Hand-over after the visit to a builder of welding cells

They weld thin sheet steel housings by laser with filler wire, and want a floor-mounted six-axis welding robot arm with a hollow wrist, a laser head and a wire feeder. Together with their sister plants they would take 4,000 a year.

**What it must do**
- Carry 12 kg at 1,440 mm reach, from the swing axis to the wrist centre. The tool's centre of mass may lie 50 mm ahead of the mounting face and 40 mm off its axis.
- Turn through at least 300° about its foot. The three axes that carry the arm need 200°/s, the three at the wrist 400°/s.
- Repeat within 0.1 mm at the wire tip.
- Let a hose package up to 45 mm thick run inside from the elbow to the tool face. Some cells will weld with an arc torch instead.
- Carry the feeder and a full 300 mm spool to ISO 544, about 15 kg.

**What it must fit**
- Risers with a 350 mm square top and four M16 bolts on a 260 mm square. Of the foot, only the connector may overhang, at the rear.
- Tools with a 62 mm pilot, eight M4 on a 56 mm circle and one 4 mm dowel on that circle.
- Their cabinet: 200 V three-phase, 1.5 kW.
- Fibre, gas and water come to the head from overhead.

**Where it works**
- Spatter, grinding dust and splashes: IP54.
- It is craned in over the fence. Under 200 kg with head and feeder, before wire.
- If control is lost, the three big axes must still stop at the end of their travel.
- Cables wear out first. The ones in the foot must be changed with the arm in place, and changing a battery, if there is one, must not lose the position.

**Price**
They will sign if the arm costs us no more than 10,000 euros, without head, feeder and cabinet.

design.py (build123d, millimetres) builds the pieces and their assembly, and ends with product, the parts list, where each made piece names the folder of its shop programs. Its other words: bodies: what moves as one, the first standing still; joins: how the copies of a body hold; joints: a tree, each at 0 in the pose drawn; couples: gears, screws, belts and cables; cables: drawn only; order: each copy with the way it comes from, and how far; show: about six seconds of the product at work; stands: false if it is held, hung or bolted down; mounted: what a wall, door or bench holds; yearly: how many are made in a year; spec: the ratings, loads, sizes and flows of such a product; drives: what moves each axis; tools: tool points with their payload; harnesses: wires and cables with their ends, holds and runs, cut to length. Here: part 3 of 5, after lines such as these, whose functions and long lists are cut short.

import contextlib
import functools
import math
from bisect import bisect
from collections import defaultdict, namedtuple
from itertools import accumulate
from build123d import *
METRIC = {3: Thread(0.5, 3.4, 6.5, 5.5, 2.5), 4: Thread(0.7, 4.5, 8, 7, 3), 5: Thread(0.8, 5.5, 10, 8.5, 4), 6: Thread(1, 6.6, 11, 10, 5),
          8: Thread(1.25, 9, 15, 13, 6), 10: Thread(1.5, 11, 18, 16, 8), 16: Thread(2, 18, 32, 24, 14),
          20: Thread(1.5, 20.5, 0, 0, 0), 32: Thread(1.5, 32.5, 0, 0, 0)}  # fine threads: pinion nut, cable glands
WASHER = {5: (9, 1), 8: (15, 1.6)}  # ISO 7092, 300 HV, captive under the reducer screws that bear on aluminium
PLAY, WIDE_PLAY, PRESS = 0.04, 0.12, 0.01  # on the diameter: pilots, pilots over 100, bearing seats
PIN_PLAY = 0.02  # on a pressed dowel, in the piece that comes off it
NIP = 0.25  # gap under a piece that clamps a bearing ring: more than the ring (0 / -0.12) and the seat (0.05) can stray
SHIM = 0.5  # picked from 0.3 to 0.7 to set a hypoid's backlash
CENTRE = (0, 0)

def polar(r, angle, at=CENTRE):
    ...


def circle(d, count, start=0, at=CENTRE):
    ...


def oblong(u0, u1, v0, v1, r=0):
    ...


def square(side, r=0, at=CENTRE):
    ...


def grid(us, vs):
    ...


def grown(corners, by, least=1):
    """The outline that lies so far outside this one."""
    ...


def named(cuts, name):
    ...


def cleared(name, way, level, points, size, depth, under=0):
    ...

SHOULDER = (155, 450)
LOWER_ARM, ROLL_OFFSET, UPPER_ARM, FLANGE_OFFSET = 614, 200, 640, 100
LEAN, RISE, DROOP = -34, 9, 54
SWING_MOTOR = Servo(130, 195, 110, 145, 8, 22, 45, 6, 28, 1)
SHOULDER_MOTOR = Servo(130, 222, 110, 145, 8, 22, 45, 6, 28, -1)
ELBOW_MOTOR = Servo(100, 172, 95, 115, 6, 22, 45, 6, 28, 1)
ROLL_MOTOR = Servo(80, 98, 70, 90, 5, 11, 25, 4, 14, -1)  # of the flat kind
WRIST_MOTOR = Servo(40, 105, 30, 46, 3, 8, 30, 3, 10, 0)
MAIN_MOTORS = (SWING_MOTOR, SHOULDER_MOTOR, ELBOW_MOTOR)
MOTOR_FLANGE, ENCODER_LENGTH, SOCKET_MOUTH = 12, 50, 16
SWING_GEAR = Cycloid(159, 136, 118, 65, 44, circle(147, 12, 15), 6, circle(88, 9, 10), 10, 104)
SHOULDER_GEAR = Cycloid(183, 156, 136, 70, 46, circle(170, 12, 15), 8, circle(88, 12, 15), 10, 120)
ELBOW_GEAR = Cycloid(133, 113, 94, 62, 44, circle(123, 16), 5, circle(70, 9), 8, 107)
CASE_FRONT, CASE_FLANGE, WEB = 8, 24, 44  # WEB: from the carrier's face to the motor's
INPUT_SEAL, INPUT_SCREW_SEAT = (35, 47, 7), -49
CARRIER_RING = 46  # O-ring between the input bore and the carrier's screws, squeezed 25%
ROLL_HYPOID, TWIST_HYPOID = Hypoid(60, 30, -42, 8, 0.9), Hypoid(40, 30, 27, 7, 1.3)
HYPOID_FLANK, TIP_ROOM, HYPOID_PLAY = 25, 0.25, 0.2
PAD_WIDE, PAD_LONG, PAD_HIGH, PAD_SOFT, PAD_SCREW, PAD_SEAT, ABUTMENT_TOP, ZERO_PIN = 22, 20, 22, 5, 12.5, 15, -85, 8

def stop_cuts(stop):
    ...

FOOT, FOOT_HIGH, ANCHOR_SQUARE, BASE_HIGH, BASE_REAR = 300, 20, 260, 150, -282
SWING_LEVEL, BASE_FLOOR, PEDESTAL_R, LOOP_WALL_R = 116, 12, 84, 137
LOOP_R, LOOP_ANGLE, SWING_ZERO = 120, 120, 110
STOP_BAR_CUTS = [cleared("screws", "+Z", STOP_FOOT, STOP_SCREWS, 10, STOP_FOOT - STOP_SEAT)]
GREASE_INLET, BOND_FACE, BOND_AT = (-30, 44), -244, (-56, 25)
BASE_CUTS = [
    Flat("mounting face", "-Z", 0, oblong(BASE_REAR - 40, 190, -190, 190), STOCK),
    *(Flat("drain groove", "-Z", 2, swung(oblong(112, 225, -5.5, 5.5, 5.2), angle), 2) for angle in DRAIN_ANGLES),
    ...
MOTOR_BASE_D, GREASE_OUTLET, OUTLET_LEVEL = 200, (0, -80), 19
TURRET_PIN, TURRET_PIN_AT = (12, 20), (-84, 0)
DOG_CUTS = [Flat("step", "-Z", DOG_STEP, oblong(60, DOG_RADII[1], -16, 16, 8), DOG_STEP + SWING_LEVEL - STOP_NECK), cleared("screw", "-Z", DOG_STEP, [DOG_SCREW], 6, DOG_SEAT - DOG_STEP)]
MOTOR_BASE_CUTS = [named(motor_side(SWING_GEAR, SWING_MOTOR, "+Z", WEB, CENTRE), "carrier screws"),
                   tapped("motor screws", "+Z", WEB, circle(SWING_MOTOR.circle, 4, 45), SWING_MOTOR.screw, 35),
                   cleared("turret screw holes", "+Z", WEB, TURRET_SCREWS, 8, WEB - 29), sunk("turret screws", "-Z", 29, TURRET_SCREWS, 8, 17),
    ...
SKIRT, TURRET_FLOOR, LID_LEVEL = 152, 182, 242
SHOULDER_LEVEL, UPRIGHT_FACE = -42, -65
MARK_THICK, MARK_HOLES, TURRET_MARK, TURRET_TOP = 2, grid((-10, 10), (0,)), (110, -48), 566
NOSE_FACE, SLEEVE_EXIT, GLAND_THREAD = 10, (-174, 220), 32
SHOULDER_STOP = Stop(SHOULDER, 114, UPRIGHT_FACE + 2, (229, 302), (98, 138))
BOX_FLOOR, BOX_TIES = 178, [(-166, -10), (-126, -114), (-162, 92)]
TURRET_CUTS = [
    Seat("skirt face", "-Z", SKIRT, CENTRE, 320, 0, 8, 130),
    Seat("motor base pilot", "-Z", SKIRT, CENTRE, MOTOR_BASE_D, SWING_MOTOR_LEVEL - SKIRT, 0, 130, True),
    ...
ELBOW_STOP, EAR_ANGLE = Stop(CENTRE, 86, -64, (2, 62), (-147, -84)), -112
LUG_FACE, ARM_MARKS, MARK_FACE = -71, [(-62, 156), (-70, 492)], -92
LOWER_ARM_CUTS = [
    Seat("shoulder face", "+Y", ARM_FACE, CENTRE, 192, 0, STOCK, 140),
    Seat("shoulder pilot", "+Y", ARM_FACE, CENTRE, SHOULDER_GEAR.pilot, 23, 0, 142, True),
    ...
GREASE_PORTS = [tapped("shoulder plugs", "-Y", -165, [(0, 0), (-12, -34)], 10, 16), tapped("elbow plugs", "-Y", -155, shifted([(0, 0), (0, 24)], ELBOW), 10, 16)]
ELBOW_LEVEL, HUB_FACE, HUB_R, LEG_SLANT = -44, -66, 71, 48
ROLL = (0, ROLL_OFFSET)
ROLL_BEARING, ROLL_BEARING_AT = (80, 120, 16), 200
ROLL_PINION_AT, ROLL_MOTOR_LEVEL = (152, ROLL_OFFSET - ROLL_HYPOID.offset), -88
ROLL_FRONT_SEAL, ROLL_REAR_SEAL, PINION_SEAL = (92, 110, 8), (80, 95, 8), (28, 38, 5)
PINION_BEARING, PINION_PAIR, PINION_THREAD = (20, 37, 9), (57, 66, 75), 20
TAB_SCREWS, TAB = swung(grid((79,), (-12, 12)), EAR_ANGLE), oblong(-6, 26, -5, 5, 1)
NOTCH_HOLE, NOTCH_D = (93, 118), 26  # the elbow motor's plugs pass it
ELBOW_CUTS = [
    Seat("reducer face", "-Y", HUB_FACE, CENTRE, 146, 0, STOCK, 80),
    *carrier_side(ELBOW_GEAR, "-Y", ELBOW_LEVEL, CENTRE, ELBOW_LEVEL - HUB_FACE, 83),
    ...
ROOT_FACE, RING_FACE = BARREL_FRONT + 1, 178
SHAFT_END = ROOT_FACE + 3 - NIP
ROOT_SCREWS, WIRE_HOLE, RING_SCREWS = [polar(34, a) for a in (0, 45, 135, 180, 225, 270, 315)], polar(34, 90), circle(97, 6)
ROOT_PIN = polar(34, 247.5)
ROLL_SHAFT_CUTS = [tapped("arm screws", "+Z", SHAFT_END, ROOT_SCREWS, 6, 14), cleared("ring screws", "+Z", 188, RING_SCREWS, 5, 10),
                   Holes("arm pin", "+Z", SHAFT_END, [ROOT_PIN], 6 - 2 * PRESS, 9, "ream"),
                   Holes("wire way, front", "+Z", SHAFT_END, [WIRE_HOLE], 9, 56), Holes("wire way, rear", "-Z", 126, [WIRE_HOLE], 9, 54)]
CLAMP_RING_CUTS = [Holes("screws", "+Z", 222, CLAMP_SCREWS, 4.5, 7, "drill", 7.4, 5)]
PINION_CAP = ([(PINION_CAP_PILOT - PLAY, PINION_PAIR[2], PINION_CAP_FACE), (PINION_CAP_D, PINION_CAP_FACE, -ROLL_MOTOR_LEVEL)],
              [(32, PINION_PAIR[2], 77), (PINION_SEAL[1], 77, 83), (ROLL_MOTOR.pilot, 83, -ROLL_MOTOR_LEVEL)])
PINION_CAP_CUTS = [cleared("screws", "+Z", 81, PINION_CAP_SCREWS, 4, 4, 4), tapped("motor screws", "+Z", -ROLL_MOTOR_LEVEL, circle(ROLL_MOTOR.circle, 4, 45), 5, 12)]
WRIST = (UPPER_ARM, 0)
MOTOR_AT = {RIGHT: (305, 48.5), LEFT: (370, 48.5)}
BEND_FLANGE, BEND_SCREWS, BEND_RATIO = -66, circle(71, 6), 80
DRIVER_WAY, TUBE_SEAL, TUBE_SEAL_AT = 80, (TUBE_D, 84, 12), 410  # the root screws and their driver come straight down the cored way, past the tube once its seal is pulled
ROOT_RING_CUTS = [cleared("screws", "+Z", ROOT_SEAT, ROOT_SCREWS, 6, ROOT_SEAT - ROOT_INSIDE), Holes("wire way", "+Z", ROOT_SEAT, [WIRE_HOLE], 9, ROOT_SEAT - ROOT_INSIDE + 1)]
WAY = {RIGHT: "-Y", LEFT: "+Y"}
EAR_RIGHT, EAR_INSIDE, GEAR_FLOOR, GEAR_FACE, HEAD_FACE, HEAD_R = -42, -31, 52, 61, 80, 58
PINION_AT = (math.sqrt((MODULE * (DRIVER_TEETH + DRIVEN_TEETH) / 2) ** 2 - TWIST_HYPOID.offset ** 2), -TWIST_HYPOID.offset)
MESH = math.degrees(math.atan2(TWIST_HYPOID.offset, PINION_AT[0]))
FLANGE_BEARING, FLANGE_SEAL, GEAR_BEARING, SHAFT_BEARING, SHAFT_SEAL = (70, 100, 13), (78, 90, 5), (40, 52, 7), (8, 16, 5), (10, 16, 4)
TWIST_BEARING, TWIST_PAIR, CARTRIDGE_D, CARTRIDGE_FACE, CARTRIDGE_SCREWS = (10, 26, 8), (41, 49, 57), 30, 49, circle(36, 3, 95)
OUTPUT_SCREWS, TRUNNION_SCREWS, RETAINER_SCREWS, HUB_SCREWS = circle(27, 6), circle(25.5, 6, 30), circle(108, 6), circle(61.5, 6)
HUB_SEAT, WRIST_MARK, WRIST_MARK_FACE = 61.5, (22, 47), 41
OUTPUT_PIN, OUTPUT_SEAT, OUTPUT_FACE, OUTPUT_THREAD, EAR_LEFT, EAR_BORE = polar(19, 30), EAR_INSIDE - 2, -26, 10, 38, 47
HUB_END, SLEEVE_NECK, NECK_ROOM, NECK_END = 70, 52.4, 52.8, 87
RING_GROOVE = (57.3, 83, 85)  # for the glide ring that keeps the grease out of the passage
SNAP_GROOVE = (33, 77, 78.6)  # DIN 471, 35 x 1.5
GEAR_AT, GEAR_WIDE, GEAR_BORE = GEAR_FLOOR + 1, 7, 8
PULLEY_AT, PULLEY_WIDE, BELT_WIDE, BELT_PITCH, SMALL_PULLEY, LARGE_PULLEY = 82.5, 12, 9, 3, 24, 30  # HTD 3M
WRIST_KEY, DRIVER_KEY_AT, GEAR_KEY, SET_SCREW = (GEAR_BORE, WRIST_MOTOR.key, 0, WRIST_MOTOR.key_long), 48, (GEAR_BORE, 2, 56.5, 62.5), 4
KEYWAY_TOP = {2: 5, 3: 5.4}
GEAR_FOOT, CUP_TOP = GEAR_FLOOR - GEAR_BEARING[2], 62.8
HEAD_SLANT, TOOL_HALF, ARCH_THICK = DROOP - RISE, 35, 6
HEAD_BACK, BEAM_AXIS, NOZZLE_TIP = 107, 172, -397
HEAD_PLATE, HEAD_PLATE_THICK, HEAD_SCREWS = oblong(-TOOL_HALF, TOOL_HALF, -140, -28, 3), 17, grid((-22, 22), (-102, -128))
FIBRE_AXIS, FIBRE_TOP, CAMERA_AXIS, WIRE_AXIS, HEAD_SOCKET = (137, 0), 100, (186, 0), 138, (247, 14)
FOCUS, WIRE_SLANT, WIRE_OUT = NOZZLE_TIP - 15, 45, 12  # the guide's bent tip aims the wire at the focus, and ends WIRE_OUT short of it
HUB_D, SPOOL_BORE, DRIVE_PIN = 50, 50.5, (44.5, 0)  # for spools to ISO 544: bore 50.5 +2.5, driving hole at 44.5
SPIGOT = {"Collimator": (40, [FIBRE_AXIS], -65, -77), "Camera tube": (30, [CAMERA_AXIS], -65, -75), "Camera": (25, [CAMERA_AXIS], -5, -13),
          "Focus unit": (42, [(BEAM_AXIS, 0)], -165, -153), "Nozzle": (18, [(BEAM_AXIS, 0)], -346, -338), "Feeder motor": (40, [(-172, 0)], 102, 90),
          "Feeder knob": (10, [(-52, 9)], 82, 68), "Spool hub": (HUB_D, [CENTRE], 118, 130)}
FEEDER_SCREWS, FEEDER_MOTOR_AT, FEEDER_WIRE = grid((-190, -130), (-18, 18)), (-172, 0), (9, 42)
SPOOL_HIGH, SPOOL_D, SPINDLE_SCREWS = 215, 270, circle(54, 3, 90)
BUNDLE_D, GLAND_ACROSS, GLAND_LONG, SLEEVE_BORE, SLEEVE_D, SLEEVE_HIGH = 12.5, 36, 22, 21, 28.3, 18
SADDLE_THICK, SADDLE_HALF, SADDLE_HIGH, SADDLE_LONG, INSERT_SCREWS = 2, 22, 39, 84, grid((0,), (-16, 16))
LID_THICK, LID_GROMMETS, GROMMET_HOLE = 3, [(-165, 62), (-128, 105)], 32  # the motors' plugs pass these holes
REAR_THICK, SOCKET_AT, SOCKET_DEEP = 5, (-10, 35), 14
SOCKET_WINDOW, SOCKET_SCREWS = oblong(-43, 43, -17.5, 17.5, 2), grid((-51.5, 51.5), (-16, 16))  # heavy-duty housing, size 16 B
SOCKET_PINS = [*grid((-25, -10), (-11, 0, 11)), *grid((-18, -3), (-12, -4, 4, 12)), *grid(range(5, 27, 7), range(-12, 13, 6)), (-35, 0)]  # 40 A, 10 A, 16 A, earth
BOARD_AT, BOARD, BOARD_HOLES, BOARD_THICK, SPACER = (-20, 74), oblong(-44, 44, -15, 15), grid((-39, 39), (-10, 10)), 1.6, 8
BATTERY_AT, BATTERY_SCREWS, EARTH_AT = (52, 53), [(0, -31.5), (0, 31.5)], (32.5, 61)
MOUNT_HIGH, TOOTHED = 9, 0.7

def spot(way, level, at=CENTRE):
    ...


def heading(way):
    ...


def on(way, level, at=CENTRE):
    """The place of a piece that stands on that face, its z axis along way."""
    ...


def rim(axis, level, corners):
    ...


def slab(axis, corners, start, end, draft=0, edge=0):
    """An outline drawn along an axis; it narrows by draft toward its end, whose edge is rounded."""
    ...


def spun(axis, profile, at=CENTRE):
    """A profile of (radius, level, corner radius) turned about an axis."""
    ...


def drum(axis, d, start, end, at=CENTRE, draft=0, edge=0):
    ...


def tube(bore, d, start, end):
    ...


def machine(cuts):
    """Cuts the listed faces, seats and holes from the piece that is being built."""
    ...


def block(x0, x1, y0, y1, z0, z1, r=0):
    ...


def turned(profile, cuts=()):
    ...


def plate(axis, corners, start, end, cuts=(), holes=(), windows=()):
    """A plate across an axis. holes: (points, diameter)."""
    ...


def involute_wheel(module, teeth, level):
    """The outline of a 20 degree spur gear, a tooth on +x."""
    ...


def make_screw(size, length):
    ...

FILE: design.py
def key_bar(shaft, key, start, end, form="A"):
    """A parallel key to DIN 6885, round-ended (A) or square-ended (B), where it lies on the +x side of its shaft."""
    return slab("X", oblong(-key / 2, key / 2, start, end, key / 2 - 0.01 if form == "A" else 0), shaft / 2 - 0.6 * key, shaft / 2 + 0.4 * key)


def make_key(*sizes):
    with BuildPart() as bar:
        add(key_bar(*sizes))
    return bar.part


def motor_key(motor):
    start = motor.key / 2 - motor.reach
    return motor.shaft, motor.key, start, start + motor.key_long


def motor_sockets(motor):
    """The mouths of the power and the encoder socket, and the way that their plugs come out."""
    if not motor.plug_side:
        return [Plane((x, 4, motor.length), (1, 0, 0), (0, 0, 1)) for x in (-8, 8)]
    mouth, high, levels = (SOCKET_MOUTH, 22, (70, 28)) if motor in MAIN_MOTORS else (6, 6, (36, 16))
    return [Plane((-motor.plug_side * mouth, motor.side / 2 + high, motor.length - back), (0, 0, 1), (-motor.plug_side, 0, 0)) for back in levels]


def rotor_room(motor, play):
    return [drum("Z", motor.shaft + 2 * play, -motor.reach, 0.85 * motor.length + play), drum("Z", motor.side / 2 + 10 * play, 18 - play, motor.length / 2 + play),
            drum("Z", 0.6 * motor.side + 10 * play, 0.62 * motor.length - play, 0.65 * motor.length + play)]  # shaft, magnets, brake disc


def make_motor(motor):
    side, large, corners = motor.side, motor in MAIN_MOTORS, circle(motor.circle, 4, 45)
    octagon = lambda wide, cut: [polar(math.hypot(wide / 2, wide / 2 - cut), 90 * k + hand * math.degrees(math.atan2(wide / 2 - cut, wide / 2))) + (2,) for k in range(4) for hand in (-1, 1)]
    tail = motor.length - ENCODER_LENGTH * large
    with BuildPart() as case:
        add(slab("Z", square(side, 2), 0, MOTOR_FLANGE if large else 7))
        add(drum("Z", motor.circle + 2.4 * motor.screw, 0, MOTOR_FLANGE), mode=Mode.INTERSECT)
        add(slab("Z", octagon(side - 1, 0.31 * side if motor.plug_side else 5), 5, tail))
        add(drum("Z", motor.pilot - PLAY, 0, -5 if large else -2.4, edge=0.5))
        if large:
            add(slab("Z", octagon(side + 3, 0.33 * side), 0.55 * motor.length, tail - 3))  # brake housing
            add(slab("Z", octagon(0.82 * side, 0.2 * side), tail, motor.length, 9))  # encoder cover
            with BuildSketch(Plane.XY.offset(22)):
                with PolarLocations(side / 2, 4), GridLocations(1, side / 13, 1, 4):
                    Rectangle(6, 4)
            extrude(amount=0.55 * motor.length - 30, mode=Mode.SUBTRACT)  # cooling ribs
            with BuildSketch(Plane.XY.offset(0.55 * motor.length + 4)):
                with PolarLocations(side / 2 + 1.5, 4), GridLocations(1, side / 13, 1, 4):
                    Rectangle(6, 5)
            extrude(amount=tail - 0.55 * motor.length - 11, mode=Mode.SUBTRACT)  # ribs of the brake housing
            with Locations((0, 0, tail)), PolarLocations(0.455 * side, 4, 0):
                with Locations((0, -0.13 * side), (0, 0.13 * side)):
                    add(make_screw(4, 4))  # tie bolts
            with Locations((0, 0, motor.length - 2)), PolarLocations(0.28 * side, 4, 45):
                add(make_screw(4, 4))  # screws of the encoder cover
        if motor is SHOULDER_MOTOR:
            add(slab("X", oblong(-23, 23, 78, 120, 4), 5 - side / 2, -6 - side / 2, edge=2))  # cover of the leads
            with Locations(*(on("-X", -4 - side / 2, at) for at in grid((-16, 16), (85, 113)))):
                add(make_screw(4, 4))
        for mouth, d in zip(motor_sockets(motor), (23 if side > 100 else 17, 12)):
            level, high = mouth.origin.Z, mouth.origin.Y
            if large:
                add(drum("Y", d + 2, 0.3 * side, high + d / 2 + 2, (0, level), edge=4))
                add(drum("X", d - 1, 0, mouth.origin.X, (high, level)))
            elif motor.plug_side:
                add(block(-6, 6, side / 2 - 2, high + 6, level - 8, level + 8))
        add([drum("Z", METRIC[motor.screw].clear if motor.plug_side else motor.screw, 0, MOTOR_FLANGE if large else 7, at) for at in corners], mode=Mode.SUBTRACT)
        add(rotor_room(motor, 0.05), mode=Mode.SUBTRACT)
    return case.part


def make_rotor(motor):
    with BuildPart() as rotor:
        add(rotor_room(motor, 0))
        if motor in MAIN_MOTORS:
            add(drum("Z", 6, -motor.reach, 16 - motor.reach), mode=Mode.SUBTRACT)
        add(key_bar(*motor_key(motor)), mode=Mode.SUBTRACT)
    return rotor.part


def carrier_shape(gear, play):
    return [drum("Z", gear.carrier - PLAY + 2 * play, -gear.length, 0, edge=0.5), drum("Z", gear.carrier + 8 + 2 * play, 16 - gear.length - play, play - 18)]


def make_reducer_case(gear):
    groove = -gear.flange - 7
    with BuildPart() as case:
        add(turned(([(gear.pilot - PLAY, 4 - gear.length, -gear.flange), (gear.outer, -gear.flange, -CASE_FLANGE), (gear.pilot, -CASE_FLANGE, -CASE_FRONT)], [])))
        add([*carrier_shape(gear, 0.05), tube(gear.pilot - 3, gear.pilot + 2, groove - 1.4, groove + 1.4)], mode=Mode.SUBTRACT)
        end = -gear.length - 1
        add(spun("Z", [(0, -57), (9, -57), (9, end), (gear.carrier / 2 + 1, end), (gear.carrier / 2 + 1, end + 6), (gear.carrier / 2 + 3, end + 6), (gear.carrier / 2 + 3, end - 2, 2), (0, end - 2)]))
        add([drum("Z", gear.carrier / 4, end - 2, end, at) for at in circle(0.6 * gear.carrier, 6)], mode=Mode.SUBTRACT)
        d = METRIC[gear.case_screw].clear if gear is SWING_GEAR else gear.case_screw
        add([drum("Z", d, -gear.flange, -CASE_FLANGE, at) for at in gear.case_holes], mode=Mode.SUBTRACT)
    return case.part


def make_reducer_carrier(gear):
    with BuildPart() as carrier:
        add(carrier_shape(gear, 0))
        add([drum("Z", 38, -10, 0), drum("Z", 20.4, -gear.length, 0), tube(CARRIER_RING - 0.8, CARRIER_RING + 4.8, -1.5, 0)], mode=Mode.SUBTRACT)
        add([drum("Z", gear.carrier_screw, -22, 0, at) for at in gear.carrier_holes], mode=Mode.SUBTRACT)
    return carrier.part


def keyed_bore(motor, level):
    end = level - motor.reach
    return [drum("Z", motor.shaft, end, level), block(0, motor.shaft / 2 + motor.key / 2, -motor.key / 2, motor.key / 2, end + 2, level)]


def make_input_gear():
    with BuildPart() as gear:
        add(turned(([(16, -44, -8), (INPUT_SEAL[0], -8, WEB - 8)], [])))
        extrude(involute_wheel(1, 18, -44), 12, (0, 0, -1))
        add([*keyed_bore(SWING_MOTOR, WEB), drum("Z", METRIC[6].clear, -60, 0), drum("Z", METRIC[6].spot, -60, INPUT_SCREW_SEAT)], mode=Mode.SUBTRACT)
    return gear.part


def hypoid_lead(gear):
    return math.tau * gear.offset / (gear.ratio - abs(gear.mesh) / gear.radius)


def tooth_gap(gear):
    """Heights over the pitch line, from the root to just past the tips, each with half the gap's width there."""
    reach = gear.addendum + TIP_ROOM
    return [(h, (hypoid_lead(gear) + HYPOID_PLAY) / 4 + h * math.tan(math.radians(HYPOID_FLANK))) for h in (-reach, reach)]


def hypoid_pinion(gear, start, end, shank):
    """The tooth winds from start to end; at the pitch point its crest is on +x."""
    lead, gap = hypoid_lead(gear), tooth_gap(gear)
    first = abs(gear.mesh) - lead * (math.ceil((abs(gear.mesh) - start) / lead) + 0.5)
    groove = Face(rim("Y", 0, [(gear.radius + h, first + hand * half) for hand in (1, -1) for h, half in gap[::hand]]))
    turn = Solid.sweep(groove, Edge.make_helix(lead, lead, gear.radius, (0, 0, first), lefthand=gear.mesh < 0), is_frenet=True)
    with BuildPart() as pinion:
        add(drum("Z", 2 * (gear.radius + gear.addendum), start, end))
        for k in range(math.ceil((end - first) / lead + 0.5)):
            add(Pos(0, 0, k * lead) * turn, mode=Mode.SUBTRACT, clean=False)
        add(turned((shank, [])), clean=False)
    return pinion.part


def hypoid_ring(gear, axis_level, inner, outer, body):
    """Spiral teeth between two diameters, on the face of the body that looks toward the pinion's axis."""
    pitch_level, lead, hand = axis_level + gear.radius, hypoid_lead(gear), math.copysign(1, -gear.mesh)
    base = gear.ratio * lead / math.hypot(math.tau, lead / gear.radius)
    unwound = lambda r: math.degrees(math.tan(a := math.acos(base / r)) - a)
    start = math.degrees(math.atan2(-gear.offset, gear.mesh)) - hand * unwound(math.hypot(gear.offset, gear.mesh))
    radii, outlines = (inner / 2 - 0.7, (inner + outer) / 4, outer / 2 + 0.7), []
    for h, half in tooth_gap(gear):
        a, b = ([(*polar(r, start + hand * unwound(r) + side * math.degrees(half / base)), pitch_level - h) for r in radii[::side]] for side in (1, -1))
        outlines.append(Wire([Edge.make_three_point_arc(*a), Edge.make_line(a[2], b[0]), Edge.make_three_point_arc(*b), Edge.make_line(b[2], a[0])]))
    with BuildPart() as ring:
        add([turned(body), tube(inner, outer, pitch_level - gear.addendum, body[0][0][1] + 1)])
        with PolarLocations(0, gear.ratio):
            add(Solid.make_loft(outlines, True), mode=Mode.SUBTRACT, clean=False)
    return ring.part


def make_roll_pinion():
    first, _, last = PINION_PAIR
    with BuildPart() as pinion:
        add(hypoid_pinion(ROLL_HYPOID, 36, 51, [(19, 51, 54), (24, 54, first), (PINION_BEARING[0] + PRESS, first, last - 1)]))
        add(drum("Z", PINION_THREAD, last - 2, 82), clean=False)
        add(keyed_bore(ROLL_MOTOR, -ROLL_MOTOR_LEVEL - 1), mode=Mode.SUBTRACT, clean=False)  # the motor's shaft floats in it
    return pinion.part


def make_roll_ring_gear():
    back = RING_FACE - SHIM
    with BuildPart() as ring:
        add(hypoid_ring(ROLL_HYPOID, ROLL_PINION_AT[0], 93, 112, ([(112, 162, back)], [(ROLL_BEARING[0], 162, back)])))
        add([drum("Z", 5, RING_FACE - 11, back, at) for at in RING_SCREWS], mode=Mode.SUBTRACT)
    return ring.part


def make_twist_pinion():
    (first, _, last), (shaft, key, start, end) = TWIST_PAIR, GEAR_KEY
    shank = [(14, 36, first), (TWIST_BEARING[0] + PRESS, first, last - NIP), (GEAR_BORE - PRESS, last - NIP, CUP_TOP - NIP), (6, CUP_TOP - NIP, 66)]
    with BuildPart() as pinion:
        add(hypoid_pinion(TWIST_HYPOID, 22, 36, shank))
        add(key_bar(shaft, key, start - key / 2, end + key / 2).rotate(Axis.Z, MESH), mode=Mode.SUBTRACT, clean=False)
    return pinion.part


def make_twist_ring_gear():
    back, end = HEAD_FACE - FLANGE_BEARING[2] - SHIM, HUB_END - SHIM
    with BuildPart() as ring:
        add(hypoid_ring(TWIST_HYPOID, PINION_AT[0], 75, 88, ([(88, 57.5, back - 1), (79, back - 1, back), (FLANGE_BEARING[0] - PLAY, back, end)], [(NECK_ROOM, 57.5, end)])))
        add([drum("Z", d, 55, level, at) for at in HUB_SCREWS for d, level in ((7.4, HUB_SEAT), (4.5, HUB_END))], mode=Mode.SUBTRACT)
    return ring.part


def bend_output(play):
    return [drum("Z", 48 - PLAY + 2 * play, play - 4, OUTPUT_FACE, edge=0.5), drum("Z", 54 + 2 * play, -18 - play, play - 8)]


def make_bend_reducer():
    with BuildPart() as case:
        add(turned(([(62 - PLAY, -22, 0), (79, 0, 7), (58, 7, 14)], [(42, -22, 5.05), (GEAR_BORE + 0.1, 5.05, 14)])))
        add([*bend_output(0.05), *(drum("Z", METRIC[4].clear, 0, 7, at) for at in BEND_SCREWS)], mode=Mode.SUBTRACT)
    return case.part


def make_bend_output():
    with BuildPart() as output:
        add(bend_output(0))
        add([drum("Z", 40, -9, 0), drum("Z", 4 + PIN_PLAY, OUTPUT_FACE, OUTPUT_FACE + 5, OUTPUT_PIN)], mode=Mode.SUBTRACT)
        add([drum("Z", 5, OUTPUT_FACE, OUTPUT_FACE + OUTPUT_THREAD, at) for at in OUTPUT_SCREWS], mode=Mode.SUBTRACT)
    return output.part


def make_wave_generator():
    with BuildPart() as generator:
        add([drum("Z", 40, -3.5, 5), drum("Z", GEAR_BORE, 0, 28, edge=0.5)])
        with Locations((0, 0, PULLEY_AT + BEND_FLANGE)):
            add(key_bar(*WRIST_KEY), mode=Mode.SUBTRACT)
    return generator.part


def make_ear_cap():
    r = EAR_BORE / 2 + 0.1
    with BuildPart() as cap:
        add(spun("Z", [(0, 1.5), (r + 2, 1.5, 1), (r + 2, 0), (r, 0), (r, -4), (r - 0.8, -5), (r - 2, -5), (r - 2, 0), (0, 0)]))
    return cap.part


def pulley_radius(teeth):
    return teeth * BELT_PITCH / math.tau - 0.38


def make_pulley(teeth):
    r, key = pulley_radius(teeth), WRIST_MOTOR.key
    with BuildPart() as pulley:
        with BuildSketch():
            Circle(r)
            with PolarLocations(r - 0.3, teeth, 180 / teeth):
                Circle(0.95, mode=Mode.SUBTRACT)
        extrude(amount=PULLEY_WIDE)
        add([drum("Z", 2 * r + 4, level, level + 1) for level in (0, PULLEY_WIDE - 1)])
        add([drum("Z", GEAR_BORE, 0, PULLEY_WIDE), block(0, KEYWAY_TOP[key], -key / 2, key / 2, 0, PULLEY_WIDE)], mode=Mode.SUBTRACT)
        add([drum("X", 3, KEYWAY_TOP[key], r + 1, (0, PULLEY_WIDE / 2)), drum("Y", 3, 0, r + 1, (0, PULLEY_WIDE / 2))], mode=Mode.SUBTRACT)
    return pulley.part


def make_belt(side, motor_teeth, wrist_teeth):
    a, b = Vector(*MOTOR_AT[side]), Vector(*WRIST)
    slant, splay = math.degrees(math.atan2((b - a).Y, (b - a).X)), math.degrees(math.acos((pulley_radius(motor_teeth) - pulley_radius(wrist_teeth)) / (b - a).length))
    with BuildPart() as belt:
        with BuildSketch(Plane.XZ.offset(-side * (PULLEY_AT + PULLEY_WIDE / 2))):
            for thick, mode in ((1.2, Mode.ADD), (0, Mode.SUBTRACT)):
                rear, front = ([polar(pulley_radius(teeth) + thick, slant + turn, at) for turn in (splay, middle, -splay)]
                               for teeth, at, middle in ((motor_teeth, MOTOR_AT[side], 180), (wrist_teeth, WRIST, 0)))
                with BuildLine():
                    ThreePointArc(*rear)
                    ThreePointArc(*front)
                    Line(rear[0], front[0])
                    Line(rear[2], front[2])
                make_face(mode=mode)
        extrude(amount=BELT_WIDE / 2, both=True)
    return belt.part


def make_stop_pad():
    """A steel block, with polyurethane bonded to the face at y = 0."""
    half = PAD_WIDE / 2
    with BuildPart() as pad:
        add([slab("Z", oblong(-half, half, PAD_SOFT, PAD_LONG, 1), 0, PAD_HIGH), slab("Y", oblong(1 - half, half - 1, 1, PAD_HIGH - 0.5, 2), PAD_SOFT, 0, edge=1)])
        machine([cleared("screw", "+Z", PAD_SEAT, [(0, PAD_SCREW)], 6, PAD_SEAT, PAD_HIGH - PAD_SEAT)])
    return pad.part


def make_v_ring(bore, d, high):
    with BuildPart() as ring:
        add(spun("Z", [(bore / 2 - 0.5, high), (d / 2 - 1, high), (d / 2 - 1, 3.4), (bore / 2 + 2.5, 3), (d / 2, 0.4), (d / 2 - 0.6, -0.2), (bore / 2 - 0.5, 2.6)]))
    return ring.part


def make_snap_ring():
    with BuildPart() as ring:
        add(tube(SNAP_GROOVE[0], 38.5, 0, 1.5))
        add(block(0, 30, -2, 2, 0, 2), mode=Mode.SUBTRACT)
    return ring.part


def make_tie_mount():
    with BuildPart() as mount:
        add(slab("Z", oblong(-7, 7, -12, 12, 2), 0, MOUNT_HIGH))
        add([drum("Z", METRIC[4].clear, 0, MOUNT_HIGH), drum("Z", METRIC[4].spot, 4, MOUNT_HIGH), block(-8, 8, 5, 10, 3, 5), block(-8, 8, -10, -5, 3, 5)], mode=Mode.SUBTRACT)
    return mount.part


def make_grommet():
    with BuildPart() as grommet:
        r = GROMMET_HOLE / 2
        add(spun("Z", [(3.7, -3), (r - 0.5, -3), (r + 1, -1), (r + 1, 0), (r, 0), (r, LID_THICK), (r + 3, LID_THICK), (r + 3, LID_THICK + 2.5, 2), (3.7, LID_THICK + 2.5)]))
    return grommet.part


def make_bush(hole, bore):
    return turned(([(1.03 * hole, -10, 0), (hole + 3, 0, 2)], [(bore, -10, 2)]))


def make_gland():
    with BuildPart() as gland:
        with BuildSketch(Plane.XY.offset(8)):
            RegularPolygon(GLAND_ACROSS / 2, 6, major_radius=False)
        extrude(amount=7)
        add([drum("Z", GLAND_ACROSS - 0.2, 0, GLAND_LONG, edge=2), drum("Z", GLAND_THREAD, -9, 0)])
        with Locations((0, 0, GLAND_LONG)):
            CounterBoreHole(NOTCH_D / 2, SLEEVE_D / 2, GLAND_LONG - 4)
    return gland.part


def make_saddle_insert():
    with BuildPart() as insert:
        add(slab("Y", oblong(-SADDLE_HALF, SADDLE_HALF, 0, SADDLE_HIGH, 3.5), 4 - SADDLE_LONG / 2, SADDLE_LONG / 2 - 4))
        add(drum("Y", SLEEVE_D, -SADDLE_LONG, SADDLE_LONG, (0, SLEEVE_HIGH)), mode=Mode.SUBTRACT)
        add([drum("Z", 4, SADDLE_HIGH - 5.5, SADDLE_HIGH, at) for at in INSERT_SCREWS], mode=Mode.SUBTRACT)
    return insert.part


def make_base_socket():
    with BuildPart() as socket:
        add(plate("Z", oblong(-56.5, 56.5, -21.5, 21.5, 4), 0, 4, holes=[(SOCKET_SCREWS, METRIC[4].clear)]))
        add([slab("Z", oblong(-46.5, 46.5, -21, 21, 4), 4, 28), slab("Z", grown(SOCKET_WINDOW, -0.5), 0, -SOCKET_DEEP)])
        add(slab("Z", SOCKET_WINDOW, 16, 28), mode=Mode.SUBTRACT)
        add([drum("Z", d, 16, 25, at) for at, d in zip(SOCKET_PINS, [4] * 6 + [1.6] * 8 + [2.5] * 20 + [4])])
        add([drum("Y", 6, 21 * hand, 26 * hand, (x, 16)) for x, hand in grid((-32, 32), (-1, 1))])  # pegs of the locking levers
    return socket.part


def make_battery():
    with BuildPart() as battery:
        add(plate("Z", oblong(-8, 8, -36, 36, 4), 0, 3, holes=[(BATTERY_SCREWS, METRIC[3].clear)]))
        add(slab("Z", oblong(-11, 11, -27, 27, 5), 0, 21, edge=4))
    return battery.part


def make_backup_board():
    return plate("Z", BOARD, 0, BOARD_THICK, holes=[(BOARD_HOLES, 3.2)])


def spigot(name):
    d, (at,), start, end = SPIGOT[name]
    return drum("Z", d, start, end, at)


def make_feeder_gearbox():
    with BuildPart() as gearbox:
        add([block(-208, -112, -34, 34, 8, 96, 8), block(-204, -40, -30, 30, 0, 10), block(-120, -38, -8, 26, 6, 82, 4), drum("Z", 66, 90, 102, FEEDER_MOTOR_AT)])
        add([drum("Y", 62, -30, -42, (-157, 52), edge=3), drum("X", 14, -222, -26, FEEDER_WIRE)])
        add([drum("Y", 28, -8, -22, at, edge=2) for at in grid((-94, -62), (27, 57))])  # feed rolls
        add([drum("Y", 9, -30, -38, at) for at in circle(88, 4, 45, (-157, 52))])
        add(drum("Y", 34, -45, -37, (-157, 52)), mode=Mode.SUBTRACT)
        add([spigot("Feeder motor"), spigot("Feeder knob"), *(drum("Z", 6, 0, 10, at) for at in FEEDER_SCREWS)], mode=Mode.SUBTRACT)
    return gearbox.part


def make_feeder_motor():
    with BuildPart() as motor:
        add([drum("Z", 62, 102, 170, FEEDER_MOTOR_AT, edge=5), spigot("Feeder motor")])
    return motor.part


def make_feeder_knob():
    with BuildPart() as knob:
        add([spigot("Feeder knob"), drum("Z", 12, 82, 100, (-52, 9)), drum("Z", 22, 96, 134, (-52, 9), edge=4)])
    return knob.part


def make_spool_spindle():
    with BuildPart() as spindle:
        add([drum("Z", 76, 0, 14), drum("Z", 30, 14, 132), drum("Z", 44, 132, 138, edge=2)])
        add([drum("Z", 8, 0, 13, at) for at in SPINDLE_SCREWS], mode=Mode.SUBTRACT)
    return spindle.part


def make_spool_hub():
    with BuildPart() as hub:
        add(turned(([(104, 14.05, 18), (HUB_D, 18, 131.95)], [(30.1, 14.05, 131.95)])))
        add(drum("Z", 10, 18, 32, DRIVE_PIN, edge=2))
    return hub.part


def make_spool_nut():
    d, _, start, end = SPIGOT["Spool hub"]
    with BuildPart() as nut:
        with BuildSketch(Plane.XY.offset(start)):
            Circle(38)
            Circle(d / 2, mode=Mode.SUBTRACT)
            with PolarLocations(43, 8):
                Circle(10, mode=Mode.SUBTRACT)
        extrude(amount=end - start)
    return nut.part


def make_spool():
    with BuildPart() as spool:
        add(tube(SPOOL_BORE, SPOOL_D, 18, 118))
        add([tube(200, SPOOL_D + 2, 22, 114), tube(62, 192, 17, 65), tube(62, 192, 71, 119)], mode=Mode.SUBTRACT)
        add(drum("Z", 18, 18, 118, DRIVE_PIN))
        add(drum("Z", 10.5, 18, 118, DRIVE_PIN), mode=Mode.SUBTRACT)
    return spool.part


def make_head_body():
    with BuildPart() as head:
        add([block(HEAD_BACK, 207, -40, 40, -165, -65, 3), block(200, 232, -28, 34, -150, -69, 4)])
        add([drum("X", 22, 230, HEAD_SOCKET[0], (HEAD_SOCKET[1], -87)), drum("Z", 27, -69, -104, HEAD_SOCKET, edge=5)])  # angled socket of the mirror drive
        add([block(HEAD_BACK + 8, 199, 39 * hand - 2, 39 * hand + 2, z, z + 2.5) for z, hand in grid(range(-104, -72, 6), (-1, 1))], mode=Mode.SUBTRACT)
        add([block(HEAD_BACK, 207, 40 * hand - 0.8, 40 * hand + 0.8, -119, -118) for hand in (-1, 1)], mode=Mode.SUBTRACT)  # seam of the side covers
        with Locations(*(on(WAY[side], side * 38, at) for side in WAY for at in grid((HEAD_BACK + 9, 198), (-111, -126, -157)))):
            add(make_screw(4, 4))
        add([drum("X", 6, HEAD_BACK, HEAD_BACK + 12, at) for at in HEAD_SCREWS], mode=Mode.SUBTRACT)
        add([spigot(name) for name in ("Collimator", "Camera tube", "Focus unit")], mode=Mode.SUBTRACT)
    return head.part


def make_collimator():
    with BuildPart() as collimator:
        add([slab("Z", square(52, 4, FIBRE_AXIS), -65, -40), spigot("Collimator")])
        add(spun("Z", [(0, -40), (24, -40), (24, 54, 2), (20, 54), (20, 68, 2), (15, 68), (15, FIBRE_TOP), (0, FIBRE_TOP)], FIBRE_AXIS))
    return collimator.part


def make_camera_tube():
    with BuildPart() as lens:
        add(spun("Z", [(0, -65), (19, -65), (19, -40), (16, -40), (16, -20), (18, -20), (18, -5), (0, -5)], CAMERA_AXIS))
        add(spigot("Camera tube"))
        add(spigot("Camera"), mode=Mode.SUBTRACT)
    return lens.part


def make_camera():
    with BuildPart() as camera:
        add(slab("Z", square(48, 5, CAMERA_AXIS), -5, 45, edge=3))
        add([drum("Z", 12, 45, 62, CAMERA_AXIS), spigot("Camera")])
    return camera.part


def make_focus_unit():
    at = (BEAM_AXIS, 0)
    with BuildPart() as focus:
        add([spigot("Focus unit"), slab("Z", square(54, 4, at), -165, -205), drum("Z", 62, -205, -222, at, edge=3), drum("Z", 28, -222, -346, at)])
        add(slab("Z", oblong(WIRE_AXIS - 10, BEAM_AXIS + 20, -19, 19, 9), -344, -328))  # clamp of the wire guide
        knee = Vector(WIRE_AXIS, 0, FOCUS + (BEAM_AXIS - WIRE_AXIS) / math.tan(math.radians(WIRE_SLANT)))
        tip = Plane((BEAM_AXIS, 0, FOCUS), z_dir=knee - Vector(BEAM_AXIS, 0, FOCUS)).offset(WIRE_OUT)
        with BuildLine() as neck:
            FilletPolyline((WIRE_AXIS, 0, -312), knee, tip.offset(20).origin, radius=30)
        with BuildSketch(Plane.XY.offset(-312)), Locations((WIRE_AXIS, 0)):
            Circle(4)
        sweep(path=neck.line)
        add(tip * spun("Z", [(0.7, 0), (1.5, 0), (4, 20), (0.7, 20)]))
        with Locations(*(on(WAY[side], side * 19, (x, -336)) for x, side in grid((WIRE_AXIS + 8, BEAM_AXIS + 4), WAY))):
            add(make_screw(5, 4))  # clamp screws, by which the guide is aimed
        add(drum("Y", 16, -27, -39, (BEAM_AXIS, -186), edge=2))  # knob of the cover glass drawer
        add(spigot("Nozzle"), mode=Mode.SUBTRACT)
    return focus.part


def make_nozzle():
    with BuildPart() as nozzle:
        add(spun("Z", [(7, -338), (9, -338), (9, -346), (10, -346), (10, -372), (4, NOZZLE_TIP), (2.5, NOZZLE_TIP)], (BEAM_AXIS, 0)))
    return nozzle.part


# ================================================================ pieces: what they are made of, or bought as
BLUE = "#124cb0 paint"
MADE = {
    ("ductile iron", BLUE): ["Base", "Turret"],
    ("aluminium A356", BLUE): ["Lower arm", "Elbow housing", "Upper arm", "Wrist body"],  # heat treated to T6 before they are machined
    ("aluminium A380", BLUE): ["Right cover", "Left cover", "Hood", "Elbow cap"],
    ("aluminium 6061-T6", BLUE): ["Rear cover", "Retainer", "Gear cover"],
    ("aluminium 6061-T6", "aluminium"): ["Tool adapter", "Head plate", "Tool arch"],
    ("steel C45", "blackened steel"): ["Motor base", "Clamp ring", "Seal collar", "Pinion cap", "Pinion nut", "Root ring"],
    ("alloy steel 42CrMo4", "blackened steel"): ["Roll shaft", "Trunnion", "Wrist shaft", "Cartridge", "Stop dog"],
    ("alloy steel 42CrMo4", "chrome"): ["Wrist sleeve"],
    ("alloy steel 42CrMo4", "nickel"): ["Flange"],
    ("case-hardening steel 16MnCr5", "steel"): ["Driver gear", "Driven gear"],
    ("PA6", "black plastic"): ["Process tube"],
    ("mild steel S235", BLUE): ["Turret lid", "Nose cover", "Gland plate", "Rear plate", "Loop cover", "Saddle", "Feeder bracket", "Spool stand"],
    ("mild steel S235", "zinc steel"): ["Right motor plate", "Left motor plate", "Stop bar"],
    ("TPU", "black plastic"): ["Stop cap"],
    ("stainless steel 304", "stainless steel"): ["Zero mark", "Mark tab", "Roll shim", "Twist shim"],
    ("FR4", "green plastic"): ["Backup board"],
    ("rubber NBR", "black rubber"): ["Right gasket", "Left gasket", "Rear gasket", "Loop gasket"]}
PIECES = {name: {"folder": name.lower().replace(" ", "_"), "material": material, "finish": finish} for (material, finish), names in MADE.items() for name in names}


def bought(name, sold_as, finish, material, grams, *threads, **more):
    PIECES[name] = {"bought": sold_as, "finish": finish, "material": material, "grams": grams, **({"threads": sum(threads, [])} if threads else {}), **more}


def thread(size, points, start, end, axis="Z", male=False):
    return [{"male": male, "d": size, "pitch": METRIC[size].pitch if size in METRIC else 1, "from": list(spot(axis, start, at)), "to": list(spot(axis, end, at))} for at in points]


for axis, motor, rating, grams in (("Swing", SWING_MOTOR, "1.3 kW 5.4 N m 9.8 A", (5850, 1950)), ("Shoulder", SHOULDER_MOTOR, "1.8 kW 7.2 N m 13 A", (7200, 2400)),
                                   ("Elbow", ELBOW_MOTOR, "1 kW 3.2 N m 5.8 A", (3525, 1175)), ("Roll", ROLL_MOTOR, "400 W 1.27 N m 2.3 A", (1700, 400)),
                                   ("Wrist", WRIST_MOTOR, "150 W 0.48 N m 1.6 A", (540, 180))):
    sold_as = f"AC servo motor 200 V {rating}, 6000 rpm, {motor.side} square, with 24 V brake and absolute encoder"
    bought(f"{axis} motor", sold_as, "black paint", "aluminium", grams[0], *[thread(3, circle(motor.circle, 4, 45), 0, 7)] * (motor is WRIST_MOTOR))
    bought(f"{axis} rotor", sold_as, "steel", "steel", grams[1], *[thread(6, [CENTRE], -motor.reach, 16 - motor.reach)] * (motor in MAIN_MOTORS))
for axis, gear, size, grams in (("Swing", SWING_GEAR, 42, 6300), ("Shoulder", SHOULDER_GEAR, 60, 8900), ("Elbow", ELBOW_GEAR, 25, 3800)):
    sold_as = f"two-stage cycloidal reducer RV-{size}N, {gear.ratio}:1, with main bearings and input gear"
    bought(f"{axis} reducer case", sold_as, BLUE, "steel", grams * 2 // 5, *[thread(gear.case_screw, gear.case_holes, -gear.flange, -CASE_FLANGE)] * (gear is not SWING_GEAR))
    bought(f"{axis} reducer carrier", sold_as, "steel", "steel", grams * 3 // 5, thread(gear.carrier_screw, gear.carrier_holes, 0, -22))
    bought(f"{axis} input gear", sold_as, "steel", "steel", 260)
    PIECES[f"{axis} case O-ring"] = {"bought": f"ORING {gear.pilot - 3}x2", "material": "rubber NBR"}
PIECES["Carrier O-ring"] = {"bought": f"ORING {CARRIER_RING}x2", "material": "rubber NBR"}
bought("Sleeve seal", f"rotary glide ring, PTFE on an FKM O-ring, {SLEEVE_NECK} x {RING_GROOVE[0]} x 2", "black rubber", "rubber FKM", 1.5)
for name, sold_as, grams in (("Roll", "crossed roller bearing RB 8016, 80 x 120 x 16", 700), ("Flange", "crossed roller bearing RB 7013, 70 x 100 x 13", 350),
                             ("Trunnion", "sealed ball bearing 6807-2RS, 35 x 47 x 7", 30), ("Gear", "ball bearing 6808, 40 x 52 x 7", 34)):
    for ring in ("inner", "outer"):
        bought(f"{name} bearing {ring} ring", sold_as, "steel", "steel", grams // 2)
for name, number, sizes, weights in (("Pinion", 7904, PINION_BEARING, (13, 23)), ("Twist", 7000, TWIST_BEARING, (6, 13))):
    for ring, grams in zip(("inner", "outer"), weights):
        bought(f"{name} bearing {ring} ring", "angular contact ball bearing {}, matched for preload, {} x {} x {}".format(number, *sizes), "steel", "steel", grams)
for ring in ("inner", "outer"):
    PIECES[f"Shaft bearing {ring} ring"] = {"bought": "BEARING 688"}
for name, sizes in (("Input", INPUT_SEAL), ("Roll front", ROLL_FRONT_SEAL), ("Roll rear", ROLL_REAR_SEAL), ("Pinion", PINION_SEAL), ("Flange", FLANGE_SEAL), ("Shaft", SHAFT_SEAL)):
    bought(f"{name} seal", "rotary shaft lip seal {} x {} x {}, FKM".format(*sizes), "black rubber", "rubber FKM", sizes[1] // 5)
bought("Tube seal", "ribbed push-in pipe grommet {} x {} x {}".format(*TUBE_SEAL), "black rubber", "rubber NBR", 45)
ROLL_SET, TWIST_SET = (f"hypoid reducer gear set {gear.ratio}:1, case-hardened and lapped pinion and hollow ring" for gear in (ROLL_HYPOID, TWIST_HYPOID))
BEND_UNIT = f"strain wave reducer size 17, {BEND_RATIO}:1, sealed, with crossed roller bearing and keyed input shaft"
HEAD_UNIT, FEEDER_UNIT = "laser welding head 2 kW with camera and wire guide", "four-roll wire feeder 24 V 60 W with worm gear motor"
SPINDLE_UNIT = "wire spool spindle with friction brake"
bought("Roll pinion", ROLL_SET, "steel", "steel", 80, thread(PINION_THREAD, [CENTRE], 82, PINION_PAIR[2] - 1, male=True))
bought("Roll ring gear", ROLL_SET, "steel", "steel", 620, thread(5, RING_SCREWS, RING_FACE - SHIM, RING_FACE - 11))
bought("Twist pinion", TWIST_SET, "steel", "steel", 35, thread(6, [CENTRE], 66, CUP_TOP - NIP, male=True))
bought("Twist ring gear", TWIST_SET, "steel", "steel", 310)
bought("Bend reducer", BEND_UNIT, "steel", "steel", 420)
bought("Bend output", BEND_UNIT, "steel", "steel", 200, thread(5, OUTPUT_SCREWS, OUTPUT_FACE, OUTPUT_FACE + OUTPUT_THREAD))
bought("Wave generator", BEND_UNIT, "steel", "steel", 70)
bought("Ear cap", f"push-in sealing cap with rim for a {EAR_BORE} bore, NBR on a steel cup", "black rubber", "rubber NBR", 12)
for name, teeth, grams in (("Small", SMALL_PULLEY, 11), ("Large", LARGE_PULLEY, 18)):
    bought(f"{name} pulley", f"timing pulley HTD {teeth}-3M-09, flanged, bore 8 with keyway 3 and two M3", "aluminium", "aluminium", grams,
           *(thread(3, [(0, PULLEY_WIDE / 2)], pulley_radius(teeth) - 1.3, bore, axis) for axis, bore in (("X", KEYWAY_TOP[WRIST_MOTOR.key]), ("Y", GEAR_BORE / 2))))
bought("Bend belt", "timing belt HTD 759-3M-09", "black rubber", "rubber CR", 17)
bought("Twist belt", "timing belt HTD 630-3M-09", "black rubber", "rubber CR", 14)
bought("Motor key", "parallel key DIN 6885 A 6 x 6 x 28", "steel", "steel", 7)
bought("Pinion key", "parallel key DIN 6885 A 4 x 4 x 14", "steel", "steel", 2)
bought("Wrist key", "parallel key JIS B 1301, round-ended, 3 x 3 x 10", "steel", "steel", 0.7)
bought("Gear key", "parallel key DIN 6885 B 2 x 2 x 6", "steel", "steel", 0.2)
bought("Snap ring", "retaining ring DIN 471 35 x 1.5", "blackened steel", "spring steel", 4, flexible=True)
bought("Stop pad", f"block buffer {PAD_WIDE} x {PAD_HIGH} x {PAD_LONG}, steel with a bonded polyurethane face, 95 Shore A", "blackened steel", "steel", 50)
bought("V-ring", "V-ring seal V-275L", "black rubber", "rubber NBR", 35)
bought("Tube V-ring", "V-ring seal V-55A", "black rubber", "rubber NBR", 6)
for size, grams in ((4, 0.15), (6, 0.35)):
    bought(f"Toothed washer M{size}", f"serrated lock washer DIN 6798 A for M{size}", "zinc steel", "spring steel", grams)
bought("Tie mount", "screw-on cable tie mount M4", "black plastic", "PA6", 2)
bought("Grommet", f"slit cable grommet for a {GROMMET_HOLE} hole in {LID_THICK} sheet", "black rubber", "rubber NBR", 9)
bought("Cable bush", "slit strain relief bush for a 9 hole, bore 5", "black rubber", "rubber NBR", 1)
bought("Lead bush", f"slit strain relief bush for a {NOTCH_D} hole, bore 7", "black rubber", "rubber NBR", 8)
bought("Gland", f"conduit gland M{GLAND_THREAD} x 1.5, clear bore {NOTCH_D}", "grey plastic", "PA6", 25, thread(GLAND_THREAD, [CENTRE], 0, -9, male=True))
bought("Saddle insert", "split rubber clamp insert for conduit of size 21, with two M4 bushes", "black rubber", "rubber NBR", 110, thread(4, INSERT_SCREWS, SADDLE_HIGH, SADDLE_HIGH - 5.5))
bought("Base socket", "heavy-duty modular bulkhead socket size 16 B, 400 V, crimp pins: 6 of 40 A, 20 of 16 A, 8 of 10 A, and earth", "grey paint", "aluminium", 260)
bought("Battery", "lithium primary battery pack 3.6 V 2.6 Ah in holder, with lead", "black plastic", "ABS", 35)

bought("Spacer", "nylon spacer 3.2 x 6 x 8", "white plastic", "PA6", 0.2)
MALE, FEMALE = ({name: thread(*sizes, male=male) for name, sizes in SPIGOT.items()} for male in (True, False))
bought("Feeder gearbox", FEEDER_UNIT, "aluminium", "aluminium", 1900, thread(6, FEEDER_SCREWS, 0, 10), FEMALE["Feeder motor"], FEMALE["Feeder knob"])
bought("Feeder motor", FEEDER_UNIT, "black paint", "steel", 1000, MALE["Feeder motor"])
bought("Feeder knob", FEEDER_UNIT, "black plastic", "PA6", 30, MALE["Feeder knob"])
bought("Spool spindle", SPINDLE_UNIT, "zinc steel", "steel", 700, thread(8, SPINDLE_SCREWS, 0, 13))
bought("Spool hub", SPINDLE_UNIT, "black plastic", "PA6", 170, MALE["Spool hub"])
bought("Spool nut", "hand nut for a wire spool hub", "black plastic", "PA6", 30, FEMALE["Spool hub"])
bought("Spool", "spool of welding wire D270, nearly used up", "black plastic", "PS", 2500)
bought("Head body", HEAD_UNIT, "#e8593a paint", "aluminium", 1500, thread(6, HEAD_SCREWS, HEAD_BACK, HEAD_BACK + 12, "X"),
       FEMALE["Collimator"], FEMALE["Camera tube"], FEMALE["Focus unit"])
bought("Collimator", HEAD_UNIT, "aluminium", "aluminium", 480, MALE["Collimator"])
bought("Camera tube", HEAD_UNIT, "aluminium", "aluminium", 110, MALE["Camera tube"], FEMALE["Camera"])
bought("Camera", HEAD_UNIT, "#f26a2a paint", "aluminium", 150, MALE["Camera"])
bought("Focus unit", HEAD_UNIT, "aluminium", "aluminium", 480, MALE["Focus unit"], FEMALE["Nozzle"])
bought("Nozzle", HEAD_UNIT, "copper", "copper", 60, MALE["Nozzle"])
PIECES.update({"Grease plug": {"bought": "ISO4026 M10x10"}, "Set screw": {"bought": f"ISO4026 M3x{SET_SCREW}"}, "Dowel": {"bought": "ISO2338 4x10"},
               "Turret dowel": {"bought": "ISO2338 {}x{}".format(*TURRET_PIN)},
               "Root dowel": {"bought": "ISO2338 6x16"}, "Gear nut": {"bought": "ISO4035 M6"}, "Cross plug": {"bought": "ISO4026 M8x8"}})

# ================================================================ where each copy sits, in the order of assembly
FRAME = {"base": Location(), "turret": Location(), "lower arm": Pos(spot("Y", 0, SHOULDER)) * Rot(0, LEAN, 0)}
FRAME["elbow housing"] = FRAME["lower arm"] * Pos(0, 0, LOWER_ARM) * Rot(0, -LEAN - RISE, 0)
FRAME["upper arm"] = FRAME["elbow housing"] * Pos(0, 0, ROLL_OFFSET)
FRAME["wrist"] = FRAME["upper arm"] * Pos(UPPER_ARM, 0, 0) * Rot(0, DROOP, 0)
GROUND, _, ARM, HOUSING, FORK, HAND = FRAME.values()
ROLL_AXIS, TOOL_AXIS = HOUSING * on("+X", 0, ROLL), HAND * on("+X", 0)
HEAD = HAND * Pos(FLANGE_OFFSET, 0, 0) * Rot(0, -HEAD_SLANT, 0)
PLACES, BODIES, JOINS, STEPS = defaultdict(list), defaultdict(list), [], [[]]


def copy(piece, link, place):
    PLACES[piece].append(place)
    BODIES[link].append(name := f"{piece}-{len(PLACES[piece])}")
    return name


def point(frame, *xyz):
    return list((frame * Pos(*xyz)).position)


def course(frame, *xyz):
    return list((frame * Pos(*xyz)).position - frame.position)


def toward(frame, way):
    return course(frame, heading(way))


def put(names, frame, way="+Z", travel=60, **more):
    STEPS[-1].append({"put": names, **(more or {"from": toward(frame, way), "travel": travel})})
    return names


def fit(piece, link, place, way="+Z", travel=60, onto=None, join="press", **more):
    """One copy, which comes from that way in its own frame; onto: the copy that it is joined to."""
    name, = put([copy(piece, link, place)], place, way, travel, **more)
    JOINS.extend([[name, onto, join]] * bool(onto))
    return name


def drive_in(link, frame, way, level, points, size, length, clear=25, washer=None, **more):
    # Class 12.9. Screws and pinion nuts are set with threadlocker (plugs with thread sealant), which is not listed as a join
    piece, lift = (f"Washer screw M{size}x{length}", washer[1]) if washer else (f"Screw M{size}x{length}", 0)
    if washer:
        bought(piece, f"socket head screw M{size} x {length}, 12.9, with captive hardened washer", "blackened steel", "steel", round(0.006 * size ** 2 * (length + 3 * size)),
               thread(size, [CENTRE], min(2 * size + 12 - length, -lift), -length, male=True))
    else:
        PIECES[piece] = {"bought": f"ISO4762 M{size}x{length}", "finish": "blackened steel"}
    return put([copy(piece, link, frame * on(way, level, at) * Pos(0, 0, lift)) for at in points], frame, way, length + clear, **more)


def screw_down(link, frame, cuts, name, size, length, over=0, clear=25, washer=None):
    """Screws in the holes of that name; over: the thickness of what lies on the holes' face."""
    holes = named(cuts, name)
    return drive_in(link, frame, holes.way, holes.level + (over if holes.way[0] == "+" else -over), holes.points, size, length, clear, washer)


def plug(link, frame, cuts, name):
    holes = named(cuts, name)
    put([copy("Grease plug", link, frame * on(holes.way, holes.level, at)) for at in holes.points], frame, holes.way, 30)


def bearing(name, outer_link, inner_link, place, way="+Z", seat=None, shaft=None, travel=60, joins=("press", "press")):
    """Where both rings are joined, one is pressed, and the other slides home in a retaining compound that a puller frees."""
    rings = put([copy(f"{name} bearing outer ring", outer_link, place), copy(f"{name} bearing inner ring", inner_link, place)], place, way, travel)
    JOINS.extend([ring, mate, join] for ring, mate, join in zip(rings, (seat, shaft), joins) if mate)


@contextlib.contextmanager
def aside(name, frame, way="+Z", travel=120, **more):
    """What is fitted inside this block is built on the bench, and then goes in as one."""
    STEPS.append([])
    yield
    steps = STEPS.pop()
    STEPS[-1].append({"group": name, "steps": [{"put": steps[0]["put"]}, *steps[1:]]})
    put([f"@{name}"], frame, way, travel, **more)


def reducer(axis, gear, joint, turn, case_link, carrier_link, way):
    """turn: the angle at which the case stands to the carrier."""
    with aside(f"{axis.lower()} reducer", joint, way):
        put([copy(f"{axis} reducer case", case_link, joint * Rot(0, 0, turn)), copy(f"{axis} reducer carrier", carrier_link, joint)], joint)
        fit(f"{axis} case O-ring", case_link, joint * Pos(0, 0, -gear.flange - 7), "-Z")
        fit("Carrier O-ring", carrier_link, joint * Pos(0, 0, -0.5))


def stop_pads(link, frame, stop):
    places = [frame * on("-Y", stop.level, polar(stop.radius, angle, stop.at)) * Rot(0, 0, angle + turn) for angle, turn in zip(stop.faces, (0, 180))]
    put([copy("Stop pad", link, place) for place in places], frame, "-Y")
    screw_down(link, frame, stop_cuts(stop), "stop pads", 6, 25, PAD_SEAT)


def earth_screw(way, level, at, size, length):
    """A screw with room for a ring terminal, over a toothed washer on bare metal."""
    fit(f"Toothed washer M{size}", "base", on(way, level, at))
    return drive_in("base", on(way, level, at), "+Z", TOOTHED + 1, [CENTRE], size, length, 50)[0]


def main_motor(axis, motor, joint, link, housing, clocking, clear=25, **way_in):
    face, rotor = joint * Rot(0, 0, clocking) * Pos(0, 0, WEB), f"{axis.lower()} rotor"
    fit("Input seal", link, joint * Pos(0, 0, WEB - 20), onto=housing)
    with aside(f"{axis.lower()} motor", face, **way_in):
        put([copy(f"{axis} motor", link, face), copy(f"{axis} rotor", rotor, face)], face)
        fit("Motor key", rotor, face, "+X", 20)
        fit(f"{axis} input gear", rotor, face * Pos(0, 0, -WEB), "-Z")
        drive_in(rotor, face, "-Z", INPUT_SCREW_SEAT - WEB, [CENTRE], 6, 60)
    drive_in(link, face, "+Z", MOTOR_FLANGE, circle(motor.circle, 4, 45), motor.screw, 25, clear)
    return face


# Swing
SWING_JOINT = Pos(0, 0, SWING_LEVEL)
STEPS[0].append({"put": [copy("Base", "base", GROUND)]})
plug("base", GROUND, BASE_CUTS, "grease plugs")
LOOP_FOOT, LOOP_HEAD = (Rot(0, 0, LOOP_ANGLE) * on(way, level, (LOOP_R, 0)) for way, level in (("+Z", BASE_FLOOR), ("-Z", SKIRT)))
BOX_MOUNTS = [on("+Z", BOX_FLOOR, at) * Rot(0, 0, 90) for at in BOX_TIES]
fit("Tie mount", "base", LOOP_FOOT, travel=160)
drive_in("base", LOOP_FOOT, "+Z", 4, [CENTRE], 4, 12)
fit("Stop bar", "base", GROUND, travel=150)
screw_down("base", GROUND, STOP_BAR_CUTS, "screws", 10, 40, clear=130)
fit("Stop cap", "base", GROUND, onto="Stop bar-1")
reducer("Swing", SWING_GEAR, SWING_JOINT, 0, "base", "turret", "+Z")
screw_down("base", GROUND, BASE_CUTS, "case screws", 6, 30, SWING_GEAR.flange - CASE_FLANGE)
BOND_SCREW = earth_screw("-X", BOND_FACE, BOND_AT, 6, 12)
with aside("turret", GROUND):
    fit("Turret", "turret", GROUND)
    with aside("motor base", SWING_JOINT, "-Z"):
        fit("Motor base", "turret", SWING_JOINT)
        fit("Turret dowel", "turret", SWING_JOINT * on("+Z", WEB - 12, TURRET_PIN_AT), onto="Motor base-1")
        fit("Stop dog", "turret", SWING_JOINT, "-Z")
        screw_down("turret", SWING_JOINT, DOG_CUTS, "screw", 6, 30)
        fit("Cross plug", "turret", SWING_JOINT * on("-Y", 1 - MOTOR_BASE_D / 2, (0, OUTLET_LEVEL)))
        plug("turret", SWING_JOINT, MOTOR_BASE_CUTS, "grease plugs")
    screw_down("turret", SWING_JOINT, MOTOR_BASE_CUTS, "turret screws", 8, 30)
    fit("V-ring", "turret", Pos(0, 0, BASE_HIGH), "-Z", onto="Turret-1")
    for place in (LOOP_HEAD, *BOX_MOUNTS):
        fit("Tie mount", "turret", place, travel=80)
        drive_in("turret", place, "+Z", 4, [CENTRE], 4, 12)
screw_down("turret", SWING_JOINT, MOTOR_BASE_CUTS, "carrier screws", 10, 45, clear=440)
MOTOR_FACE = {"swing": main_motor("Swing", SWING_MOTOR, SWING_JOINT, "turret", "Motor base-1", 0, 420, path=[[0, 0, 96], [-12, 0, 0], [0, 0, 420]])}

# Shoulder
SHOULDER_JOINT = on("+Y", SHOULDER_LEVEL, SHOULDER)
reducer("Shoulder", SHOULDER_GEAR, SHOULDER_JOINT, LEAN, "lower arm", "turret", "-Z")
screw_down("turret", GROUND, TURRET_CUTS, "carrier screws", 10, 45)
stop_pads("turret", GROUND, SHOULDER_STOP)
plug("turret", GROUND, TURRET_CUTS, "grease plugs")
fit("Zero mark", "turret", on("+Z", TURRET_TOP, TURRET_MARK) * Rot(0, 0, 180))
screw_down("turret", GROUND, TURRET_CUTS, "zero mark", 4, 10, MARK_THICK)
with aside("lower arm", ARM, "-Y"):
    fit("Lower arm", "lower arm", ARM)
    put([copy("Zero mark", "lower arm", ARM * on("+Y", MARK_FACE, at) * Rot(0, 0, 90)) for at in ARM_MARKS], ARM, "+Y")
    screw_down("lower arm", ARM, LOWER_ARM_CUTS, "zero marks", 4, 10, MARK_THICK)
screw_down("lower arm", ARM, LOWER_ARM_CUTS, "shoulder screws", 8, 70, washer=WASHER[8])
MOTOR_FACE["shoulder"] = main_motor("Shoulder", SHOULDER_MOTOR, SHOULDER_JOINT, "turret", "Turret-1", 90)
plug("lower arm", ARM, GREASE_PORTS, "shoulder plugs")

# Elbow
ELBOW_JOINT = HOUSING * on("+Y", ELBOW_LEVEL)
reducer("Elbow", ELBOW_GEAR, ELBOW_JOINT, LEAN + RISE, "lower arm", "elbow housing", "+Z")
screw_down("lower arm", ARM, LOWER_ARM_CUTS, "elbow screws", 5, 60, washer=WASHER[5])
with aside("elbow housing", HOUSING, "+Y"):
    fit("Elbow housing", "elbow housing", HOUSING)
    stop_pads("elbow housing", HOUSING, ELBOW_STOP)
    put([copy("Mark tab", "elbow housing", HOUSING * on("+Y", ELBOW_LEVEL + WEB, at) * Rot(0, 0, -EAR_ANGLE)) for at in TAB_SCREWS], HOUSING, "+Y")
    screw_down("elbow housing", HOUSING, ELBOW_CUTS, "tab screws", 5, 10, MARK_THICK)
    plug("elbow housing", HOUSING, ELBOW_CUTS, "grease outlet")
screw_down("elbow housing", HOUSING, ELBOW_CUTS, "carrier screws", 8, 45, washer=WASHER[8])
MOTOR_FACE["elbow"] = main_motor("Elbow", ELBOW_MOTOR, ELBOW_JOINT, "elbow housing", "Elbow housing-1", 180)
plug("lower arm", ARM, GREASE_PORTS, "elbow plugs")

# Roll
ROLL_INPUT = HOUSING * on("-Y", 0, ROLL_PINION_AT)
with aside("roll pinion", ROLL_INPUT):
    fit("Roll pinion", "roll rotor", ROLL_INPUT)
    for level in PINION_PAIR[:2]:
        bearing("Pinion", "elbow housing", "roll rotor", ROLL_INPUT * Pos(0, 0, level), shaft="Roll pinion-1")
    fit("Pinion nut", "roll rotor", ROLL_INPUT)
fit("Pinion cap", "elbow housing", ROLL_INPUT)
screw_down("elbow housing", ROLL_INPUT, PINION_CAP_CUTS, "screws", 4, 12)
fit("Pinion seal", "elbow housing", ROLL_INPUT * Pos(0, 0, PINION_CAP[1][1][1]), onto="Pinion cap-1")
with aside("roll shaft", ROLL_AXIS):
    fit("Roll shaft", "upper arm", ROLL_AXIS)
    fit("Root dowel", "upper arm", ROLL_AXIS * on("+Z", SHAFT_END - 8, ROOT_PIN), onto="Roll shaft-1")
    fit("Roll shim", "upper arm", ROLL_AXIS * Pos(0, 0, RING_FACE - SHIM), "-Z")
    fit("Roll ring gear", "upper arm", ROLL_AXIS, "-Z")
    screw_down("upper arm", ROLL_AXIS, ROLL_SHAFT_CUTS, "ring screws", 5, 20)
    bearing("Roll", "elbow housing", "upper arm", ROLL_AXIS * Pos(0, 0, ROLL_BEARING_AT), shaft="Roll shaft-1")
    fit("Seal collar", "upper arm", ROLL_AXIS, onto="Roll shaft-1", join="glue")  # retaining compound, which also seals its bore
fit("Clamp ring", "elbow housing", ROLL_AXIS)
screw_down("elbow housing", ROLL_AXIS, CLAMP_RING_CUTS, "screws", 4, 16)
fit("Roll front seal", "elbow housing", ROLL_AXIS * Pos(0, 0, 219), onto="Clamp ring-1")
fit("Roll rear seal", "elbow housing", ROLL_AXIS * on("-Z", 138), travel=90, onto="Elbow housing-1")
MOTOR_FACE["roll"] = face = HOUSING * on("-Y", ROLL_MOTOR_LEVEL, ROLL_PINION_AT) * Rot(0, 0, 180)
with aside("roll motor", face):
    put([copy("Roll motor", "elbow housing", face), copy("Roll rotor", "roll rotor", face * Rot(0, 0, 180))], face)
    fit("Pinion key", "roll rotor", face * Rot(0, 0, 180), "+X", 20)
screw_down("elbow housing", ROLL_INPUT, PINION_CAP_CUTS, "motor screws", 5, 14, 7)
plug("elbow housing", HOUSING, ELBOW_CUTS, "grease plugs")
fit("Upper arm", "upper arm", FORK, "+X")
fit("Root ring", "upper arm", ROLL_AXIS, travel=480)
screw_down("upper arm", ROLL_AXIS, ROOT_RING_CUTS, "screws", 6, 35, clear=475)
